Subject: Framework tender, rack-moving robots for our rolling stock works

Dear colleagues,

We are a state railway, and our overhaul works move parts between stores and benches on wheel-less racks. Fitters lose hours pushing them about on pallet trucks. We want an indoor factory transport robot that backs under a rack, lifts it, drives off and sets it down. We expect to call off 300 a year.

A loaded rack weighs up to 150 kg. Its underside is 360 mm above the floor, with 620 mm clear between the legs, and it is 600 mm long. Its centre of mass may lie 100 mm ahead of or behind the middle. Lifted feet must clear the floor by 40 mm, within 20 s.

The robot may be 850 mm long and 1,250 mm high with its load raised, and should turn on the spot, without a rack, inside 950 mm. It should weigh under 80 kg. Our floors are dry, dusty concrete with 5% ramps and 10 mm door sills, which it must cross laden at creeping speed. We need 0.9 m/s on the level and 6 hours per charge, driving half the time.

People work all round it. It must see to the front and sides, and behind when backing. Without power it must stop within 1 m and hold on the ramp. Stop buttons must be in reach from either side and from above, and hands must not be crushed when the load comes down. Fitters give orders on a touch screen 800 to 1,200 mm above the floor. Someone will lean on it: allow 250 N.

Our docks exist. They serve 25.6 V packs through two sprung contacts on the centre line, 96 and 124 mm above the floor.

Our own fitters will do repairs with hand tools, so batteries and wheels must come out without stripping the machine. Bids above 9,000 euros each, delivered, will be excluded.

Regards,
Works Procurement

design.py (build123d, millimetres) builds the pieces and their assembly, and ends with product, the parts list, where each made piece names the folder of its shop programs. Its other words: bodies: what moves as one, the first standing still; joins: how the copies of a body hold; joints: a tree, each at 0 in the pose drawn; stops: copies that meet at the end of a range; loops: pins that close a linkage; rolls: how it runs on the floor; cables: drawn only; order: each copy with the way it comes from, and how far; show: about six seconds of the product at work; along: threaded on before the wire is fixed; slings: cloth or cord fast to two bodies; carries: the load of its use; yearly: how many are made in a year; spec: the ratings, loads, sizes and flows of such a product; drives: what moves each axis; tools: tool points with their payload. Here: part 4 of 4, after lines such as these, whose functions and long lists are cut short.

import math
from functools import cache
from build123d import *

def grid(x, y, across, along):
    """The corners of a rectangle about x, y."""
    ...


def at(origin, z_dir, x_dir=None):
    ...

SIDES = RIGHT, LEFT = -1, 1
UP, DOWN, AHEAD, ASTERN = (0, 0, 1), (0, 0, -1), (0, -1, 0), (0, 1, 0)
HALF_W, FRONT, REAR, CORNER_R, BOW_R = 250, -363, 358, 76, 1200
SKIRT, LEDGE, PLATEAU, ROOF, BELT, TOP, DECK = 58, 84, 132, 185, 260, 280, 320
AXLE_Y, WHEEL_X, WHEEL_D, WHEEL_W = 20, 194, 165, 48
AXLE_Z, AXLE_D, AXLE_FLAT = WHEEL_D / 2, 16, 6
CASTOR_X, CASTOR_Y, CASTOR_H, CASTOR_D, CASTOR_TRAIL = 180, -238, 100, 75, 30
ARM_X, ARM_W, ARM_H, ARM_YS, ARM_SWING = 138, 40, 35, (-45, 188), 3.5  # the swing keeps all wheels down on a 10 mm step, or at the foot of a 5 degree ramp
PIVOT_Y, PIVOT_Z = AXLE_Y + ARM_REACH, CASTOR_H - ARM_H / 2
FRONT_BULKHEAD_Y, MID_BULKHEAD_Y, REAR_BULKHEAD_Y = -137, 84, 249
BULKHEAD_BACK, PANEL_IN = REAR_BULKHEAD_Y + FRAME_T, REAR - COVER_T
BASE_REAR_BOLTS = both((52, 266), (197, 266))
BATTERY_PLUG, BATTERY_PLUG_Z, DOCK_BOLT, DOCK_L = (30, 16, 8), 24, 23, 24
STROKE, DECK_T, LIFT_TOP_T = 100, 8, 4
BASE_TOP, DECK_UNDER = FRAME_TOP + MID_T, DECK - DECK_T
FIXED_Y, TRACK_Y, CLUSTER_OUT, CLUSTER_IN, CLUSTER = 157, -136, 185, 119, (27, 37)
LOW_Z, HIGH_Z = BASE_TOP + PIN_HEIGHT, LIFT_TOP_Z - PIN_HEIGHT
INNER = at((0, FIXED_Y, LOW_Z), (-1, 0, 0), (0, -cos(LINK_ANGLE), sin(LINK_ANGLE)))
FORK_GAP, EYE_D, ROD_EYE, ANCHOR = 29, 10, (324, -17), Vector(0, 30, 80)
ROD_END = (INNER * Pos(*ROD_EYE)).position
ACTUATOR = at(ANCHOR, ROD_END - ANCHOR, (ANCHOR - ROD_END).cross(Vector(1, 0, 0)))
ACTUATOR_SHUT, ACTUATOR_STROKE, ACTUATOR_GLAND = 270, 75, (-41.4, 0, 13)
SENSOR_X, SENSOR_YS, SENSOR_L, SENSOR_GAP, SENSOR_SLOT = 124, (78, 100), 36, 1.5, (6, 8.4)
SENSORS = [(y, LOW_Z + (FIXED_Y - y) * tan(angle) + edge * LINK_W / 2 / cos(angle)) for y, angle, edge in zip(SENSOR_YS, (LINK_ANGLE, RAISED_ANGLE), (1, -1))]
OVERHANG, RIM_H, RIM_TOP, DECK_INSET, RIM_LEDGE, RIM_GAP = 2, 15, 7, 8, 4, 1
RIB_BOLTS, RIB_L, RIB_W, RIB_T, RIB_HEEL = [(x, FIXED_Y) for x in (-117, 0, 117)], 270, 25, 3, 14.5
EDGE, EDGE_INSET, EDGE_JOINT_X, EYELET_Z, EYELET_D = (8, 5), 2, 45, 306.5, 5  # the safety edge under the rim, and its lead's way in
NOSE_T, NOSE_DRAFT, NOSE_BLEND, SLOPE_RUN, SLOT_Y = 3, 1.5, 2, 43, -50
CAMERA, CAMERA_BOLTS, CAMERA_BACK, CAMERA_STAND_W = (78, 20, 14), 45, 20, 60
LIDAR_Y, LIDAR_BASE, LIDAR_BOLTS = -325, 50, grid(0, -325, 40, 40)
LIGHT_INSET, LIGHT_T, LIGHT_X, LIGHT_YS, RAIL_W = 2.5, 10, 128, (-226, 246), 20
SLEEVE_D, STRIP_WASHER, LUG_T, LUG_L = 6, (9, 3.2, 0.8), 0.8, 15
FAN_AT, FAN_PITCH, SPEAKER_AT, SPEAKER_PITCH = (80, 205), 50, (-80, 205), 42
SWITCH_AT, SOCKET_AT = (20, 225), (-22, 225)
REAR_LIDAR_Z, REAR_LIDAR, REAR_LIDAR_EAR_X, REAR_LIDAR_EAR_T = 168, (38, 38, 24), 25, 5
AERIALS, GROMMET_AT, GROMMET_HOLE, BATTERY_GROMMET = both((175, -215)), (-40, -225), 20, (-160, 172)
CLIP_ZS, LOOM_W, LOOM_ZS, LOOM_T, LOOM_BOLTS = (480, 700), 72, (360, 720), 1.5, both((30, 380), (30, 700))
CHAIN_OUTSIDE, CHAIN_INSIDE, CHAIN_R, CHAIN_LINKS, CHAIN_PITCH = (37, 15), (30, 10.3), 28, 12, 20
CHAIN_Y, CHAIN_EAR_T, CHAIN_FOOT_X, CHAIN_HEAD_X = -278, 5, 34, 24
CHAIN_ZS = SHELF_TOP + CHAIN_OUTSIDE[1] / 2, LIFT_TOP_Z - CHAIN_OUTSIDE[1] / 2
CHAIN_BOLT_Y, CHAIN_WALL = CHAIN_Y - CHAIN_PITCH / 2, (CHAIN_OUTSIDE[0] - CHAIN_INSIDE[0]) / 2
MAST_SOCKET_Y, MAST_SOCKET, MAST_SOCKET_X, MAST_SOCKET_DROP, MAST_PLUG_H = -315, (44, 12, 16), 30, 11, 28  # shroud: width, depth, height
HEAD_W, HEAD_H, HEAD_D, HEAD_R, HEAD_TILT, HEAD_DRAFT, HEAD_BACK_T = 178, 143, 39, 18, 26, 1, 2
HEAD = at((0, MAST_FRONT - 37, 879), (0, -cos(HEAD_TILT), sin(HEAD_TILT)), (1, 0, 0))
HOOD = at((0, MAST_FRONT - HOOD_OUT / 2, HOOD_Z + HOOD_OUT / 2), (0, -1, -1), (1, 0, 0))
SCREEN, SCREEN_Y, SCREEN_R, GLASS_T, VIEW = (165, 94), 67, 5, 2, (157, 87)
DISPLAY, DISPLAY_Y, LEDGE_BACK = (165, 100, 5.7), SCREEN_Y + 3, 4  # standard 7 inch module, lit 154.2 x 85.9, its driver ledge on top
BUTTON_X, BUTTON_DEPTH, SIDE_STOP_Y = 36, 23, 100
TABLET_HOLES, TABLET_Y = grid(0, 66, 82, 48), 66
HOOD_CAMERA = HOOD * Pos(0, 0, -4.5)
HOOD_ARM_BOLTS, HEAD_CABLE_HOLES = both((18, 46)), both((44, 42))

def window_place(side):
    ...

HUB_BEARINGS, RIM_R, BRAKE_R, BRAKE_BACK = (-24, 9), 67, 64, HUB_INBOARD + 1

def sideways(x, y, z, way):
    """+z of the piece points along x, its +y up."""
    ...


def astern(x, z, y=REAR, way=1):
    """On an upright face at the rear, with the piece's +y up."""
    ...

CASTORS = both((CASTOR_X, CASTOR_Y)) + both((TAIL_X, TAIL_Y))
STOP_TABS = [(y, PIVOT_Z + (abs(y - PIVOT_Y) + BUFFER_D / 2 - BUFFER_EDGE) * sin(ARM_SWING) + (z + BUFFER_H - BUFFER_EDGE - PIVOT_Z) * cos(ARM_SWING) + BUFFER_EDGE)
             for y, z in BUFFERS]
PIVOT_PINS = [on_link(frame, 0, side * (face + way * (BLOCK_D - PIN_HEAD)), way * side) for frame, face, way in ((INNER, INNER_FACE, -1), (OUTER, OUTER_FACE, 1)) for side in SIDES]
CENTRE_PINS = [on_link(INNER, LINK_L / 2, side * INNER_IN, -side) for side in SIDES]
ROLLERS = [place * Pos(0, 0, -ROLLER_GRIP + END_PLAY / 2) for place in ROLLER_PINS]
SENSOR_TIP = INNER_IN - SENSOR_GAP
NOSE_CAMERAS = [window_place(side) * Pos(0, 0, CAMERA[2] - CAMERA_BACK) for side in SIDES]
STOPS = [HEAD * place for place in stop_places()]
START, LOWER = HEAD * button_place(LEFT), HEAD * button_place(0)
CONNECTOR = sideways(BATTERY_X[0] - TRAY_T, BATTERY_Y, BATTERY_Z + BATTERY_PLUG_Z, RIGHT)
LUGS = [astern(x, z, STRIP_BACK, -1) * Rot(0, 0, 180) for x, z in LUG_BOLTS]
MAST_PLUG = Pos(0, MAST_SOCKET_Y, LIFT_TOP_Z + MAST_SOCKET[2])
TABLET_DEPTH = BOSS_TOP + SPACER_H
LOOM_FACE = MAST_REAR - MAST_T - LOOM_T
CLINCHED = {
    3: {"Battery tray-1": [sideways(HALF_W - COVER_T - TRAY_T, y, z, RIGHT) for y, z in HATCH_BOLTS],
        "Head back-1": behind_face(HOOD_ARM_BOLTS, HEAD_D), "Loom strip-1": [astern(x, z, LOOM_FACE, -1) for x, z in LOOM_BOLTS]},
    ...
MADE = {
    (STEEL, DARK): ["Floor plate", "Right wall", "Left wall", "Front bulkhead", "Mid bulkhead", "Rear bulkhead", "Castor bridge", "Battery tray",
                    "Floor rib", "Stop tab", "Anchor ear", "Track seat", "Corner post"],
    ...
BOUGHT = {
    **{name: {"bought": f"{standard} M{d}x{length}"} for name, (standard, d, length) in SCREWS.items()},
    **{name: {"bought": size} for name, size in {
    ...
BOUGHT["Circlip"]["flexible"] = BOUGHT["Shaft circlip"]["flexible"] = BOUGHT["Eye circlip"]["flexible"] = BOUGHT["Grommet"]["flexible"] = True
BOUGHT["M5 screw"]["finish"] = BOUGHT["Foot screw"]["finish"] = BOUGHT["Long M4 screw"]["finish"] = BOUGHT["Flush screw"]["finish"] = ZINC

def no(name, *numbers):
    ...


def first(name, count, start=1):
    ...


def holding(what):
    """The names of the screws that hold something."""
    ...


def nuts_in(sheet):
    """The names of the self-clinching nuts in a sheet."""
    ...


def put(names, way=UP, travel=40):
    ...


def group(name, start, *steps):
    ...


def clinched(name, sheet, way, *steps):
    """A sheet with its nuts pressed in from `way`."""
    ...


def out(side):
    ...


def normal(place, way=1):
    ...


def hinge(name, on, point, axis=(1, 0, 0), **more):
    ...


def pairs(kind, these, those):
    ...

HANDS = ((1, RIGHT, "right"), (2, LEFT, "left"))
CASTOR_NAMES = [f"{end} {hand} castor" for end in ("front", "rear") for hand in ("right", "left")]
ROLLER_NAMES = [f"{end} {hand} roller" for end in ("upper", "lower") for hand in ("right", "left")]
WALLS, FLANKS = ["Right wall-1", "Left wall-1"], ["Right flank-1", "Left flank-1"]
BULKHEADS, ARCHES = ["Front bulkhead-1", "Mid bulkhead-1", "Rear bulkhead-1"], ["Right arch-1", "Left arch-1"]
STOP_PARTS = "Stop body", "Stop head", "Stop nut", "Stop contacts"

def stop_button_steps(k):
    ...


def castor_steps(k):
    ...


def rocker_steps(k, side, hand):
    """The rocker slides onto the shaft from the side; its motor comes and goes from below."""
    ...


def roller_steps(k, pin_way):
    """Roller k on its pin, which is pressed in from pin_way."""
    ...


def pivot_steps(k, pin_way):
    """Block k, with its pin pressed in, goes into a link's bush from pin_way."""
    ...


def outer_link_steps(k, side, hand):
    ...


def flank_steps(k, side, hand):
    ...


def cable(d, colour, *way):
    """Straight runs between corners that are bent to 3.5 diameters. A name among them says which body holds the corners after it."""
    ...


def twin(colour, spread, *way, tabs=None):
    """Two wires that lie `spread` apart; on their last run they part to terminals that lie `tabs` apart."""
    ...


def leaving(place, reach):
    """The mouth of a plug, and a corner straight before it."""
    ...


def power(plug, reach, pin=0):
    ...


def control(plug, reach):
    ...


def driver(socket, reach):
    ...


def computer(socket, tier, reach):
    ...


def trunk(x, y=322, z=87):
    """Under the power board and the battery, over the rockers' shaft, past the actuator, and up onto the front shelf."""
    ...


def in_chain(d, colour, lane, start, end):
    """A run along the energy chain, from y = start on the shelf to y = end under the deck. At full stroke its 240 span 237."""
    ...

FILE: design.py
def mast_lead(d, colour, lane, start, end):
    """Three lengths: to the chain's foot; through the chain to the socket; and from the plug, in a service loop, up the mast's back."""
    low, foot, back = CHAIN_ZS[0], CHAIN_Y - CHAIN_PITCH, LOOM_FACE - 4.5
    mouth, plug = MAST_SOCKET_Y + MAST_SOCKET[1] / 2 + 6, MAST_PLUG.position.Z + MAST_PLUG_H
    return [cable(d, colour, *start, (lane, start[-1][1], low), (lane, foot, low)), in_chain(d, colour, lane, foot, mouth),
            cable(d, colour, "deck", (lane, MAST_SOCKET_Y, plug), (lane, MAST_SOCKET_Y, plug + 18), (lane + 36, -334, plug + 55), (lane, back, CLIP_ZS[0] - 30),
                  (lane, back, 750), *end)]


def through_head_back(x, *more):
    hole = (HEAD * Pos(x, HEAD_CABLE_HOLES[0][1], HEAD_BACK_T / 2 - HEAD_D)).position
    return [hole - Vector(0, 0, 12), *[(HEAD * Pos(*point)).position for point in more]]


def lamp_end(side, end):
    """The lower edge of an LED strip, and a corner under it."""
    inset = LIGHT_INSET + LIGHT_T + 1
    x, y = {"front": (LIGHT_X + 7, FRONT + BOW_R - math.sqrt((BOW_R - inset) ** 2 - (LIGHT_X + 7) ** 2)), "rear": (LIGHT_X + 7, REAR - inset),
            "flank": (HALF_W - inset, LIGHT_YS[0] - 7)}[end]
    return leaving(at((side * x, y, (BELT + TOP) / 2 - 4), DOWN), 18)


def stop_lead_end(k, reach):
    """A corner behind a stop button, and the end of its four-core lead."""
    return leaving(STOPS[k] * at((0, 0, -42), DOWN), reach)[::-1]


def stop_cores(k, body):
    """The lead's cores part to the tabs of both contacts."""
    return [cable(1.2, "yellow", body, *[(STOPS[k] * Pos(*p)).position for p in ((x / 5, y / 5, -42), (x, y, -37), (x, y, -34))]) for x, y in grid(0, 0, 8.8, 13)]


def through_grommet(aside, rise):
    return [(BATTERY_GROMMET[0] + aside, y, BATTERY_GROMMET[1] + rise) for y in (REAR_BULKHEAD_Y - 22, BULKHEAD_BACK + 44)]


def motor_end(side, hand):
    """Over the rockers' shaft, and into the hollow axle."""
    return [(side * 78, 240, 74), (side * 78, 195, 103), (side * 78, 72, 103), (side * 72, AXLE_Y, AXLE_Z), f"{hand} arm", (side * AXLE_END, AXLE_Y, AXLE_Z)]


def brake_end(side, hand):
    """Through the wall's window, to the back of the brake."""
    return [(side * 70, 240, 87), (side * 70, 200, 114), (side * 90, 150, 114), (side * 90, 60, 114), (side * 90, AXLE_Y, 142), (side * 125, AXLE_Y, 142), f"{hand} arm",
            (side * 140, AXLE_Y, AXLE_Z + 42), (side * (WHEEL_X + BRAKE_BACK), AXLE_Y, AXLE_Z + 42)]


AXLE_END = ARM_X - ARM_W / 2
SWITCH_TABS = [astern(*SWITCH_AT) * at((x, 5.5, -26), DOWN) for x in (5, -5)]
CABLES = [
    cable(5, "red", *leaving(CONNECTOR * Pos(7, 0, DOCK_L), 51), *through_grommet(-3, 2), (-128, 312, 184), *power("battery", 30, 4)[::-1]),
    cable(5, "black", *leaving(CONNECTOR * Pos(-7, 0, DOCK_L), 45), *through_grommet(3, 2), (-128, 306, 176), *power("battery", 28, -4)[::-1]),
    *[cable(2.5, "red", *leaving(tab, 14), (-50, 306, 190 + 2 * pin), *power("switch", 32, pin)[::-1]) for tab, pin in zip(SWITCH_TABS, (-2, 2))],
    cable(8, "orange", *power("drives", 48), (90, 322, 168), *driver(1, 30)[::-1]),
    cable(7, "black", *driver(2, 33), (78, 322, 74), *motor_end(LEFT, "left")),
    cable(7, "black", *driver(3, 43), (66, 332, 74), (-78, 316, 74), *motor_end(RIGHT, "right")),
    cable(3, "brown", *power("left brake", 30), (70, 300, 108), (70, 300, 87), *brake_end(LEFT, "left")),
    cable(3, "brown", *power("right brake", 24), (-64, 296, 130), (-64, 296, 87), *brake_end(RIGHT, "right")),
    cable(5, "black", *power("lift", 40), (21, 322, 87), (21, 240, 87), (21, 195, 103), (0, 130, 103), (0, 80, 100), "actuator", *leaving(ACTUATOR * at(ACTUATOR_GLAND, DOWN) * Pos(0, 0, 15), 8)[::-1]),
    cable(5, "black", *power("computer", 40), *trunk(-53)[:-1], (-53, -205.5, 218), computer(5, 1, 0)[0]),
    cable(6, "grey", *power("link", 40), (-13, 322, 87), (30, 300, 87), *trunk(42, 275), (105, -200, 232), *control("link", 27)[::-1]),
    cable(5, "grey", *power("monitor", 58), (38, 330, 106), *trunk(50, 312), (115, -194, 239), *control("monitor", 36)[::-1]),
    cable(4, "purple", *driver(0, 44), (100, 334, 150), (57, 324, 112), *trunk(57, 304), (120, -186, 226), *control("can", 21)[::-1]),
    cable(3, "purple", *leaving(CONNECTOR * Pos(0, 7, DOCK_L), 20), (-131, 93, 164), (63, 93, 164), (63, 40, 112), *trunk(63)[3:-1], (63, -172, 206),
          (160, -182, 204), (186, -208, 214), *control("battery", 14)[::-1]),
    # Behind the top stop button, the loops run on to the one on each side of the head
    cable(4, "yellow", "deck", stop_lead_end(2, 0)[-1], stop_lead_end(0, 0)[-1]),
    cable(4, "yellow", "deck", stop_lead_end(2, 0)[-1], *[(HEAD * Pos(x, SIDE_STOP_Y + 1, -32)).position for x in (-20, 34)], stop_lead_end(1, 0)[-1]),
    *[core for k in range(3) for core in stop_cores(k, "deck")],
    *[cable(3, "grey", *leaving(sideways(SENSOR_TIP - SENSOR_L, y, z, RIGHT), reach), (SENSOR_TIP - SENSOR_L - reach, 40, 212),
            (SENSOR_TIP - SENSOR_L - reach, -188, 212), (110, -206, 252), *control(plug, 48)[::-1])
      for (y, z), reach, plug in zip(SENSORS, (28, 36), ("lower limit", "upper limit"))],
    *[cable(4, colour, *leaving(lug * at((LUG_L, 0, 2.1), (1, 0, 0)), 16), corner, *power("dock", 40, pin)[::-1])
      for lug, colour, corner, pin in zip(LUGS, ("red", "black"), ((-40, 330, 134), (-86, 322, 100)), (2, -2))],
    cable(5, "black", *leaving(astern(*SOCKET_AT, PANEL_IN - 12, -1), 26), *power("charger", 40)[::-1]),
    *twin("red", (0, 0, 2), (FAN_AT[0] - 30, PANEL_IN - 8, FAN_AT[1]), (26, PANEL_IN - 8, FAN_AT[1]), (26, 288, FAN_AT[1]), *power("fan", 18)[::-1]),
    *twin("white", (2.5, 0, 0), *leaving(astern(*SPEAKER_AT, PANEL_IN - 30, -1), 12), *power("speaker", 18)[::-1]),
    *[wire for _, side, hand in HANDS for wire in twin("red", (2.5, 0, 0), *lamp_end(side, "rear"), *power(f"{hand} light", 18)[::-1])],
    *twin("red", (0, 2.5, 0), *lamp_end(LEFT, "flank"), *control("lights", 22)[::-1]),
    *twin("red", (2.5, 0, 1.6), *lamp_end(LEFT, "front"), *lamp_end(RIGHT, "front")[::-1], tabs=(-2.5, 0, 1.6)),
    cable(5, "blue", *leaving(Pos(0, LIDAR_Y, ROOF + 8), 25), (-60, -285, 218), *computer(0, 1, 30)[::-1]),
    *[cable(4, "black", *leaving(place * at((0, 0, -CAMERA[2]), DOWN), 14), (side * 48, -270, 119), (GROMMET_AT[0] + 3 * side, -228, 119),
            (GROMMET_AT[0] + 3 * side, -228, 218 + 14 * (side > 0)), *computer(1 + k, 1, 30)[::-1]) for (k, side, _), place in zip(HANDS, NOSE_CAMERAS)],
    *[cable(2, "black", (x - side * 8, y, PLATEAU - NOSE_T - 1.5), (side * 130, y, 120), (GROMMET_AT[0] + 2 * side, -221, 120),
            (GROMMET_AT[0] + 2 * side, -221, 197 + 2 * side), (-80, -221, 197 + 2 * side), *computer(3 + k, 0, 18)[::-1])
      for (k, side, _), (x, y) in zip(HANDS, AERIALS)],
    cable(4, "black", *leaving(astern(0, REAR_LIDAR_Z, REAR - REAR_LIDAR[2], -1), 20), *trunk(-44, 304), (-44, -198, 206), *computer(4, 1, 40)[::-1]),
    # The data lead crosses ahead of the chain's foot, outside its loop
    cable(4, "black", *computer(1, 1, 22), (-70, -303, 238), (70, -303, 238), *control("computer", 23)[::-1]),
    cable(3, "black", *computer(0, 0, 16), (-85, -303, 226), (40, -303, 226), (130, -305, 230), *control("sound", 21)[::-1]),
    *[in_chain(CHAIN_WALL, "black", side * (CHAIN_INSIDE[0] + CHAIN_WALL) / 2, CHAIN_Y, CHAIN_Y) for side in SIDES],
    *mast_lead(4, "black", -11.5, [*computer(2, 0, 60), (-59, -312, 196)], [(0, -312, 846), (0, -312, 874), *leaving(HOOD_CAMERA * at((0, 0, -CAMERA[2]), DOWN), 19)[::-1]]),
    *mast_lead(5, "blue", -6, [*computer(1, 0, 40), (-79, -317, 196)], through_head_back(-42, (-40, 64, -27))),
    *mast_lead(5, "black", 0, [*control("head", 24), (70, -317, 196)], through_head_back(42, (40, 64, -27))),
    *mast_lead(4, "yellow", 6, [*control("head stop", 30), (120, -300, 235), (64, -312, 196)], [*through_head_back(-50, (-50, 64, -28), (-50, 84, -28)), *stop_lead_end(2, 16)]),
    *mast_lead(3, "green", 11.5, [*control("start", 36), (120, -280, 241), (58, -308, 196)],
               [*through_head_back(50, (50, 64, -28), (50, 85, -28)), *leaving(START * at((0, 0, -38), DOWN), 14)[::-1]]),
    *[cable(1.2, "green", "deck", *[(START * Pos(side * x, 0, z)).position for x, z in ((0.7, -38), (4, -33), (4, -30))]) for side in SIDES],
    *[cable(1.2, "green", "deck", *[(LOWER * Pos(x, side * 0.7, z)).position for x, z in ((BUTTON_X - 1, -38), (4 * side, -38), (4 * side, -30))]) for side in SIDES],
    cable(2, "yellow", "deck", *[(EDGE_JOINT_X, FRONT + inset, z) for inset, z in ((EDGE_INSET + EDGE[0], 303), (13, 303), (20, EYELET_Z), (40, EYELET_Z), (57, 300))],
          (MAST_SOCKET[0] / 2, FRONT + 57, 300)),
    cable(1, "orange", "deck", *leaving(HEAD * at((0, TABLET_Y, -LEDGE_BACK - DISPLAY[2]), DOWN), TABLET_DEPTH - LEDGE_BACK - DISPLAY[2])),
    cable(0.5, "orange", "deck", *[(HEAD * Pos(0, up, -depth)).position for up, depth in ((22, GLASS_T), (18.5, 3.5), (18.5, 15), (42, 15), (42, TABLET_DEPTH))]),
    cable(3, "green", (*BASE_REAR_BOLTS[2], BASE_TOP + 6), (*BASE_REAR_BOLTS[2], BASE_TOP + 20), (-60, 280, 252), "deck", (-60, 220, 290), (0, FIXED_Y, 290), (0, FIXED_Y, DECK_UNDER - RIB_T - 2.2))]

product = {
    "name": "Factory transport robot with jacking deck",
    "yearly": 300,
    "pieces": {**{name: {"folder": name.lower().replace(" ", "_"), "material": material, "finish": finish}
                  for (material, finish), names in MADE.items() for name in names}, **BOUGHT},
    # Buttons, switch and fan move inside their units, and the hub motors' and rollers' bearings go with the part that turns
    "bodies": {
        "frame": ["Floor plate-1"],
        **{f"{hand} arm": [f"Swing arm-{k}", f"Hub stator-{k}", f"Hub brake-{k}", f"Axle clamp-{k}", *first("Clamp screw", 4, 4 * k - 3), *first("Shaft bush", 2, 2 * k - 1),
                           f"Rocker tail-{k}", *first("Clamp screw", 4, 4 * k + 5), *first("Rocker buffer", 2, 2 * k - 1), f"Castor plate-{k + 2}",
                           *first("Castor screw", 4, 4 * k + 5)] for k, _, hand in HANDS},
        **{f"{hand} wheel": [f"Hub rotor-{k}", f"Tyre-{k}", *first("Hub bearing", 2, 2 * k - 1)] for k, _, hand in HANDS},
        **{f"{name} swivel": [f"Castor fork-{k}"] for k, name in enumerate(CASTOR_NAMES, 1)},
        **{f"{name} wheel": [f"Castor wheel-{k}"] for k, name in enumerate(CASTOR_NAMES, 1)},
        "inner links": [*first("Inner link", 2), "Cross tube-1", *first("Rod ear", 2), *first("Bush", 2), *first("Centre pin", 2), *first("Roller pin", 2),
                        *first("Circlip", 4, 5), "Eye pin-2", "Eye circlip-2", "Keeper screw-2"],
        **{f"{hand} outer link": [f"Outer link-{k}", *first("Bush", 2, 1 + 2 * k), f"Roller pin-{k + 2}", f"Circlip-{k + 8}"] for k, _, hand in HANDS},
        **{name: [f"Roller-{k}", f"Needle cup-{k}", f"Needles-{k}"] for k, name in enumerate(ROLLER_NAMES, 1)},
        "actuator": ["Actuator housing-1", "Actuator motor-1"],
        "actuator rod": ["Actuator rod-1"],
        "deck": ["Deck plate-1", "Deck rim-1", "Safety edge-1", "Deck rib-1", *first("Deck screw", 16), "Bellows-1", "Bellows frame-1", *no("Pivot block", 3, 4),
                 *no("Roller track", 1, 2), *no("Pivot pin", 3, 4), *no("Circlip", 3, 4), "Lift top-1", *first("Deck dowel", 2), *first("Tie screw", 12),
                 "Chain head-1", "Mast socket-1", "Mast plug-1", "Mast back-1", "Mast front-1", "Mast foot-1", "Loom strip-1", *nuts_in("Loom strip-1"),
                 *nuts_in("Head back-1"), *first("Cable clip", 2), "Hood window-1", "Hood arm-1", "Depth camera-3", "Head back-1", "Head bezel-1", *first("Head insert", 4),
                 "Touchscreen-1", "Display-1", "Screen carrier-1", *first("Head pillar", 4), *first("Carrier standoff", 4), "Screen computer-1",
                 "Start body-1", "Start cap-1", "Start nut-1", "Lowering body-1", "Lowering cap-1", "Lowering nut-1",
                 *[name for part in STOP_PARTS for name in first(part, 3)],
                 *[name for what in ("bellows", "rib", "foot", "foot slots", "loom", "camera 3", "hood arm", "screen computer", "head") for name in holding(what)]]},
    "joins": [
        # MIG fillets on the frame and the lift; TIG on the mast and the aluminium covers, ground flush where it shows
        *pairs("weld", [*WALLS, *BULKHEADS, *ARCHES, *first("Floor rib", 2), *first("Anchor ear", 2)], ["Floor plate-1"]),
        *pairs("weld", ARCHES, ["Rear bulkhead-1"]), *pairs("weld", first("Corner post", 2), ARCHES), *pairs("weld", first("Track seat", 2), ["Front bulkhead-1"]),
        *[pair for name in (*BULKHEADS, "Castor bridge-1", "Battery tray-1") for pair in pairs("weld", WALLS, [name])],
        *pairs("weld", first("Floor rib", 2), WALLS), *pairs("weld", first("Stop tab", 4), [wall for wall in WALLS for _ in STOP_TABS]),
        *[pair for name in ("Front bulkhead-1", "Mid bulkhead-1") for pair in pairs("weld", first("Anchor ear", 2), [name])],
        ["Front band-1", "Front shelf-1", "weld"],
        *pairs("weld", first("Inner link", 2) + first("Rod ear", 2), ["Cross tube-1"]),
        *pairs("weld", first("Side coaming", 2) + first("End coaming", 2), ["Top plate-1"]),
        *pairs("weld", ["Mast front-1", "Mast foot-1", "Head back-1"], ["Mast back-1"]),
        *[pair for sheet in dict.fromkeys(name for sheets in CLINCHED.values() for name in sheets) for pair in pairs("press", nuts_in(sheet), [sheet])],
        *pairs("press", first("Shaft bush", 4) + first("Bush", 6), no("Swing arm", 1, 1, 2, 2) + no("Inner link", 1, 2) + no("Outer link", 1, 1, 2, 2)),
        *pairs("press", first("Centre pin", 2) + first("Roller pin", 4), no("Inner link", 1, 2, 1, 2) + no("Outer link", 1, 2)),
        *pairs("press", first("Pivot pin", 4), first("Pivot block", 4)), *pairs("press", first("Deck dowel", 2), ["Lift top-1"]),
        *pairs("press", first("Needle cup", 4), first("Roller", 4)), *pairs("press", first("Nose insert", 4), first("Nose block", 4)),
        *pairs("press", first("Shelf standoff", 8), ["Front shelf-1"]), *pairs("press", first("Carrier standoff", 4), ["Screen carrier-1"]),
        *pairs("press", first("Head insert", 4), ["Head bezel-1"]), *pairs("snap", first("Shaft circlip", 2), ["Rocker shaft-1"]),
        *pairs("snap", first("Circlip", 10) + first("Eye circlip", 2), first("Pivot pin", 4) + first("Centre pin", 2) + first("Roller pin", 4) + first("Eye pin", 2)),
        ["Main switch-1", "Rear panel-1", "snap"], *pairs("snap", first("Grommet", 2), ["Front shelf-1", "Rear bulkhead-1"]),
        # solvent cement on ABS, acrylic foam tape and structural adhesive elsewhere
        *pairs("glue", first("Nose block", 4) + first("Nose window", 2) + first("Aerial", 2), ["Nose-1"]),
        *pairs("glue", first("Front diffuser", 2) + first("Rear diffuser", 2), ["Top plate-1"]),
        *pairs("glue", first("Front LED strip", 2) + first("Rear LED strip", 2), first("Front diffuser", 2) + first("Rear diffuser", 2)),
        ["Deck rim-1", "Deck plate-1", "glue"], *pairs("glue", first("Hatch pad", 2), ["Battery hatch-1"]),
        ["Hood window-1", "Mast front-1", "glue"], *pairs("glue", ["Touchscreen-1", "Display-1"], ["Head bezel-1"]),
        *pairs("glue", first("Cable clip", 2), ["Loom strip-1"]), ["Safety edge-1", "Deck rim-1", "glue"],
        # The bellows' lower hem holds by stuck-on hook-and-loop tape, and peels open for work on the lift and the shelf
        *pairs("glue", first("Side coaming", 2) + first("End coaming", 2), ["Bellows-1"])],

    "joints": [
        *[hinge(f"{hand} arm", "frame", (side * ARM_X, PIVOT_Y, PIVOT_Z), range=[-ARM_SWING, ARM_SWING]) for _, side, hand in HANDS],
        *[hinge(f"{hand} wheel", f"{hand} arm", (side * WHEEL_X, AXLE_Y, AXLE_Z)) for _, side, hand in HANDS],
        *[hinge(f"{name} swivel", on, (x, y, CASTOR_H), UP) for name, on, (x, y) in zip(CASTOR_NAMES, ("frame", "frame", "right arm", "left arm"), CASTORS)],
        *[hinge(f"{name} wheel", f"{name} swivel", (x, y + CASTOR_TRAIL, CASTOR_D / 2)) for name, (x, y) in zip(CASTOR_NAMES, CASTORS)],
        {"name": "lift", "type": "slide", "on": "frame", "moves": "deck", "at": [0, FIXED_Y, HIGH_Z], "axis": list(UP), "range": [0, STROKE]},
        hinge("inner links", "frame", INNER.position),
        *[hinge(f"{hand} outer link", "inner links", CENTRE_PINS[k - 1].position) for k, _, hand in HANDS],
        *[hinge(name, on, place.position) for name, on, place in zip(ROLLER_NAMES, ["inner links"] * 2 + ["right outer link", "left outer link"], ROLLERS)],
        hinge("actuator", "frame", ANCHOR),
        {"name": "actuator rod", "type": "slide", "on": "actuator", "moves": "actuator rod", "at": list(ANCHOR), "axis": normal(ACTUATOR)}],
    "loops": [
        *[{"between": ["deck", f"{hand} outer link"], "at": list(PIVOT_PINS[k + 1].position), "axis": [1, 0, 0]} for k, _, hand in HANDS],
        *[{"between": [on, name], "type": "slot", "at": list(place.position), "axis": [1, 0, 0], "along": list(ASTERN)}
          for name, on, place in zip(ROLLER_NAMES, ["deck", "deck", "frame", "frame"], ROLLERS)],
        {"between": ["inner links", "actuator rod"], "at": list(ROD_END), "axis": [1, 0, 0]}],
    "stops": [{"joint": "lift", "at": 0, "between": ["Roller track-1", "Rest pad-1"]},
              *[{"joint": f"{hand} arm", "at": way * ARM_SWING, "between": [f"Rocker buffer-{2 * k - (way < 0)}", f"Stop tab-{2 * k - (way < 0)}"]}
                for k, _, hand in HANDS for way in SIDES]],
    # The bellows unfolds as the deck rises and is never taut, for 132 of cloth span 113 at most
    "slings": [["Bellows-1", "frame", "deck"]],
    # The actuator runs 70 of its 75 for the deck's 100: its 6000 N and 5 mm/s give 3700 N after friction, and 7 mm/s. Should a limit sensor fail, its own
    # end switches stop the deck 4 higher, with 9 to spare in the tracks. The lift has no brake of its own: the actuator's screw locks itself
    # The wheels' brakes close without current: their 390 N stop the laden robot from full speed in 0.46 m, with 0.1 s of delay, and are twice what a
    # 5 degree ramp asks. On a slope, which its inertial sensor finds, the controller allows 0.6 m/s: the stop down that ramp is then 0.4 m.
    "drives": [*[{"joint": f"{hand} wheel", "by": [f"Hub stator-{k}", f"Hub rotor-{k}"], "rated": 9, "peak": 20, "speed": 760, "brake": True} for k, _, hand in HANDS],
               {"joint": "lift", "by": ["Actuator housing-1", "Actuator rod-1"], "rated": 3700, "peak": 3700, "speed": 7, "brake": True}],
    "tools": [{"on": "Deck plate-1", "at": [0, AXLE_Y, DECK], "payload_kg": 150}],
    "carries": [{"on": ["Deck plate-1"], "newtons": 1500}],
    "rolls": {"along": list(AHEAD), "wheels": [*[[f"{hand} wheel", f"Tyre-{k}"] for k, _, hand in HANDS],
                                               *[[f"{name} wheel", f"Castor wheel-{k}"] for k, name in enumerate(CASTOR_NAMES, 1)]]},
    # Battery rail, 25.6 V, 40 A: from the pack by 6 mm2 straight to the power board. From it
    #   drives, fuse 40 A, stop relays K1 and K2 in series, 40 A each: dual servo driver; a hybrid cable to each hub motor carries phases, Hall and
    #   encoder lines. 20 N m take 23 A in the phases; at full speed both motors then draw 2 x (265 W + 160 W of loss), 33 A, and the driver allows 35;
    #   brakes, fuse 1.5 A behind K1: a brown lead to each wheel's brake, 0.5 A to free it, then pulsed to half the voltage;
    #   lift, fuse 7.5 A behind K2, reversing relays K4 and K5: actuator, 4 A, and only while the wheels stand. A shunt and its amplifier give the
    #   controller 0.66 V an ampere against its own ground: 200 kg read 0.3 V more than 150, and stop the lift;
    #   charging, fuse 10 A, blocking diodes: dock strips and hand socket, 5 A, with the main switch on or off; the controller reads the voltage on both,
    #   and a plugged-in charger bars driving;
    #   12 V, fuse 5 A, main switch (2.5 A), step-down converter: navigation computer 2.2 A (with both lidars, three cameras and aerials), screen computer and
    #   screen 0.8 A, four LED strips 0.7 A, fan 0.13 A, relay coils 0.2 A, limit sensors, control board (3.3 V, 0.1 A) and its amplifier for the speaker.
    #   Switched off, no relay can close: drives and lift are dead and the brakes are on, on the charger too.
    # One contact of each of the three stop buttons lies in series with K1's coil, the other with the coils of K2 and K3 and the brakes' switch: either loop
    # alone cuts the drives and sets the brakes. After the start button K1 closes, K3 charges the driver through 22 ohm, K2 closes and K3 opens again; the
    # controller reads both loops and the voltage behind K1 and K2, and won't start if a relay has stuck. To push the robot by hand, the screen frees the
    # brakes with K2 and K3 open, and the driver dead.
    # The safety edge under the deck's rim reaches the control board by its yellow lead and two cores of the start button's. Pressed, it drops K5, which
    # lowers the deck; the controller then raises the deck by 20. With the edge's lead broken the deck won't go down.
    # The lowering button shares the start button's lead, which has five cores. Its contact feeds K5's coil, so that the deck goes down only while it is held.
    # The control board also reads both limit sensors, and switches relays, brakes and lights through the two grey cables. The two purple CAN leads go to the
    # driver and to the battery, which reports its charge, current and temperature.
    # The rear lidar, on a USB lead, looks 120 degrees astern, where the body masks the front one: it finds rack and dock, and stops the robot short of a foot.
    # The mast's leads run through the energy chain to a socket in the deck, where the mast unplugs. A green strap bonds the deck to the frame.
    # On each board, two leads have the same plug only if they have the same pin-out: 12 V outlets and brakes are latching XA, sound and data are PH, lights,
    # limit sensors, stop loops and start button are XH of 2, 3, 4 and 5 poles, and the heavy leads are XT60, XT30 and VH, told apart by gender and poles.
    "cables": CABLES,
    # Screws in metal are set with medium threadlocker, the axle clamps' to 6 N m. Each weldment is coated before anything else goes on it.
    # The harness goes in with the units that it joins, the lift is run up for the steps under the deck, and the mast's plug, which hangs on its leads,
    # goes in just before the mast; the order shows none of this
    "order": [
        {"put": ["Floor plate-1"]}, put(nuts_in("Floor plate-1"), UP, 5),
        *[clinched(f"{hand} wall", WALLS[k - 1], DOWN) for k, _, hand in HANDS],
        group("rear bulkhead", "Rear bulkhead-1", put(nuts_in("Rear bulkhead-1")[:4], AHEAD, 5), put(nuts_in("Rear bulkhead-1")[4:], DOWN, 5)),
        clinched("tray", "Battery tray-1", out(RIGHT)), put("@right wall", travel=10), put("@left wall", travel=10),
        put(["Front bulkhead-1", "Mid bulkhead-1"], travel=180), put(first("Anchor ear", 2), travel=180),
        put("Castor bridge-1", travel=130), put("@rear bulkhead", travel=180),
        *[put([f"Floor rib-{k}", *first("Stop tab", 2, 2 * k - 1)], out(side), 20) for k, side, _ in HANDS], put("@tray", travel=110),
        put(first("Track seat", 2), travel=15), put(ARCHES, ASTERN, 110),
        *[step for k, _, hand in HANDS for step in (clinched(f"{hand} post", f"Corner post-{k}", AHEAD), put(f"@{hand} post", ASTERN, 20))],
        *castor_steps(1), *castor_steps(2), put("Rocker shaft-1", out(LEFT), 300), put("Shaft screw-1", DOWN, 18), put("Grommet-2", ASTERN, 10),
        put(first("Board pillar", 6), ASTERN, 10), put("Power board-1", ASTERN, 10), put(holding("power board"), ASTERN, 10),
        {"put": ["Motor driver-1"], "path": [[0, 3, 0], [0, 0, -1.2], [0, 30, 0], [0, 0, 130]]}, put(holding("driver"), ASTERN, 10),
        put("Battery connector-1", out(RIGHT), 15), put(holding("connector"), out(LEFT), 10),
        put(["Actuator housing-1", "Actuator motor-1", "Actuator rod-1"], UP, 200),
        put("Keeper screw-1", out(LEFT), 120), put("Eye pin-1", out(LEFT), 150), put("Eye circlip-1", out(RIGHT), 10),
        *[step for hand in HANDS for step in rocker_steps(*hand)],
        *[step for k, side, _ in HANDS for step in (
            clinched(f"camera {k}", f"Camera stand-{k}", UP, put(f"Depth camera-{k}", normal(NOSE_CAMERAS[k - 1]), 10),
                  put(holding(f"camera {k}"), normal(NOSE_CAMERAS[k - 1], -1), 8)), put(f"@camera {k}", travel=20))],
        put(holding("camera stands"), DOWN, 10),
        group("nose", "Nose-1", *[put(f"Nose window-{k}", normal(window_place(side), -1), 4) for k, side, _ in HANDS], put(first("Aerial", 2), DOWN, 10),
              put(first("Nose block", 4), DOWN, 30), put(first("Nose insert", 4), DOWN, 10)),
        put("@nose", AHEAD, 330), put(holding("nose"), DOWN, 12),
        group("front cover", "Front shelf-1", put(nuts_in("Front shelf-1"), DOWN, 5), put("Front band-1", AHEAD, 20), put(first("Shelf standoff", 8), DOWN, 12), put(first("Shelf post", 2), travel=10),
              put("Grommet-1", travel=10), put(holding("posts"), DOWN, 12), put("Lidar-1", DOWN, 12), put(holding("lidar"), travel=10),
              put(["Navigation computer-1", "Control board-1"], travel=80), put(holding("computer") + holding("control board"), travel=10)),
        put("@front cover", AHEAD, 320), put(holding("shelf"), travel=12),
        group("lift", "Lift base-1", put(first("Rest pad", 4), travel=12), put("Sensor bracket-1", travel=10), put(holding("sensor bracket"), travel=10),
              put(first("Limit sensor", 2), out(RIGHT), 25), put(no("Sensor nut", 1, 2), out(RIGHT), 20), put(no("Sensor nut", 3, 4), out(LEFT), 20),
              group("inner links", "Cross tube-1", put(first("Rod ear", 2), AHEAD, 60), *[put(f"Inner link-{k}", out(side), 10) for k, side, _ in HANDS],
                    *[step for k, side, _ in HANDS for step in (put(f"Bush-{k}", out(-side), 10), put(f"Centre pin-{k}", out(-side), 25),
                                                                  *roller_steps(k, side), *pivot_steps(k, -side))]),
              put("@inner links", travel=100), put(no("Block screw", 5, 6, 7, 8, 13, 14, 15, 16), DOWN, 15), *[step for hand in HANDS for step in outer_link_steps(*hand)]),
        put("@lift", travel=100), put(first("Base screw", 8), travel=15), put(first("Track screw", 4), travel=60),
        put("Keeper screw-2", out(LEFT), 10), put("Eye pin-2", out(LEFT), 45), put("Eye circlip-2", out(RIGHT), 5),
        *[step for hand in HANDS for step in flank_steps(*hand)], put(holding("corners"), ASTERN, 10),
        group("rear panel", "Rear panel-1",
              group("contacts", "Strip carrier-1", put(first("Charging strip", 2), ASTERN, 10), put(first("Strip screw", 4), ASTERN, 24),
                    *[put(first(name, count), AHEAD, 20) for name, count in (("Strip sleeve", 4), ("Strip washer", 4), ("Ring terminal", 2), ("Strip nut", 4))]),
              put("@contacts", AHEAD, 30), put(holding("carrier"), ASTERN, 12), put(["Fan-1", "Speaker-1", "Charge socket-1", "Rear lidar-1"], AHEAD, 30),
              put(holding("fan") + holding("speaker") + holding("rear lidar"), ASTERN, 28), put(first("Panel nut", 8), AHEAD, 10),
              put(["Socket nut-1", "Main switch-1"], ASTERN, 30)),
        put("@rear panel", ASTERN, 50), put(holding("skirts"), DOWN, 10),
        put("Battery-1", out(LEFT), 350), group("hatch", "Battery hatch-1", put(first("Hatch pad", 2), out(RIGHT), 10)), put("@hatch", out(LEFT), 15),
        put(holding("hatch"), out(LEFT), 10), put([*first("Side rail", 2), "Rear rail-1", "Front rail-1"], travel=20),
        group("top plate", "Top plate-1", put(first("Side coaming", 2), travel=10), put(first("End coaming", 2), travel=20),
              put(first("Front diffuser", 2) + first("Rear diffuser", 2), DOWN, 10), put(first("Front LED strip", 2) + first("Rear LED strip", 2), DOWN, 20)),
        put("@top plate", travel=60), put(holding("top plate") + first("Post screw", 2), travel=35),
        put(["Chain foot-1", "Chain head-1"], travel=130), put(holding("chain"), travel=12),
        *[put(f"Roller track-{k}", out(-side), 20) for k, side, _ in HANDS],
        group("lift top", "Lift top-1", put(first("Deck dowel", 2), travel=10), put("Mast socket-1", DOWN, 20), put(holding("mast socket"), travel=12)),
        put("@lift top", travel=30), put(holding("upper blocks") + holding("chain head"), travel=12),
        group("deck", "Deck plate-1", put("Deck rim-1", DOWN, 20), put(["Safety edge-1", "Deck rib-1"], DOWN, 20), put(["Bellows-1", "Bellows frame-1"], DOWN, 20),
              put(holding("rib") + holding("bellows"), DOWN, 12)),
        put("@deck", travel=50), put(first("Deck screw", 16), travel=24), put("Mast plug-1", travel=10),
        group("mast", "Mast back-1", put("Mast front-1", AHEAD, 40), put("Mast foot-1", DOWN, 50),
              clinched("head back", "Head back-1", normal(HEAD, -1)), put("@head back", normal(HEAD), 40),
              clinched("loom", "Loom strip-1", AHEAD, put(first("Cable clip", 2), AHEAD, 10)),
              put("@loom", DOWN, LOOM_ZS[1] - DECK + 10), put(holding("loom"), ASTERN, 8),
              {"put": ["Hood window-1"], "path": [[0, 2, 2], [0, 0, 160]]},
              group("hood camera", "Hood arm-1", put("Depth camera-3", normal(HOOD), 20), put(holding("camera 3"), tuple(Plane(HOOD).y_dir), 8)),
              put("@hood camera", travel=160), put(holding("hood arm"), normal(HEAD), 8),
              group("head", "Head bezel-1", put(first("Head insert", 4), normal(HEAD, -1), 8), put("Touchscreen-1", normal(HEAD), 15),
                    put("Display-1", normal(HEAD, -1), 40), *stop_button_steps(3),
                    put(["Start body-1", "Start cap-1"], normal(START), 35), put("Start nut-1", normal(START, -1), 30),
                    put(["Lowering body-1", "Lowering cap-1"], normal(LOWER), 35), put("Lowering nut-1", normal(LOWER, -1), 30),
                    group("screen carrier", "Screen carrier-1", put(first("Carrier standoff", 4), normal(HEAD), 10), put("Screen computer-1", normal(HEAD, -1), 10),
                          put(holding("screen computer"), normal(HEAD, -1), 8)),
                    put("@screen carrier", normal(HEAD, -1), 35), put(first("Head pillar", 4), normal(HEAD, -1), 10),
                    *stop_button_steps(1), *stop_button_steps(2)),  # behind the carrier, which couldn't pass them
              put("@head", normal(HEAD), 50), put(holding("head"), normal(HEAD, -1), 8)),
        put("@mast", travel=40), put(holding("foot slots") + holding("foot"), travel=12)],
    "show": [{"move": {"roll": -400}, "seconds": 1.4}, {"move": {"lift": STROKE}, "seconds": 1.6}, {"move": {"roll": 300}, "seconds": 1.8},
             {"move": {"lift": 0}, "seconds": 1.4}],
    "spec": {"size": [2 * (HALF_W + OVERHANG), None, None], "grams": 65000, "volts": 25.6, "run_hours": 6,
             "loads": [{"on": "Head bezel-1", "newtons": 250, "way": list(ASTERN)}]}}  # a shove at the head, more than the drives hold against
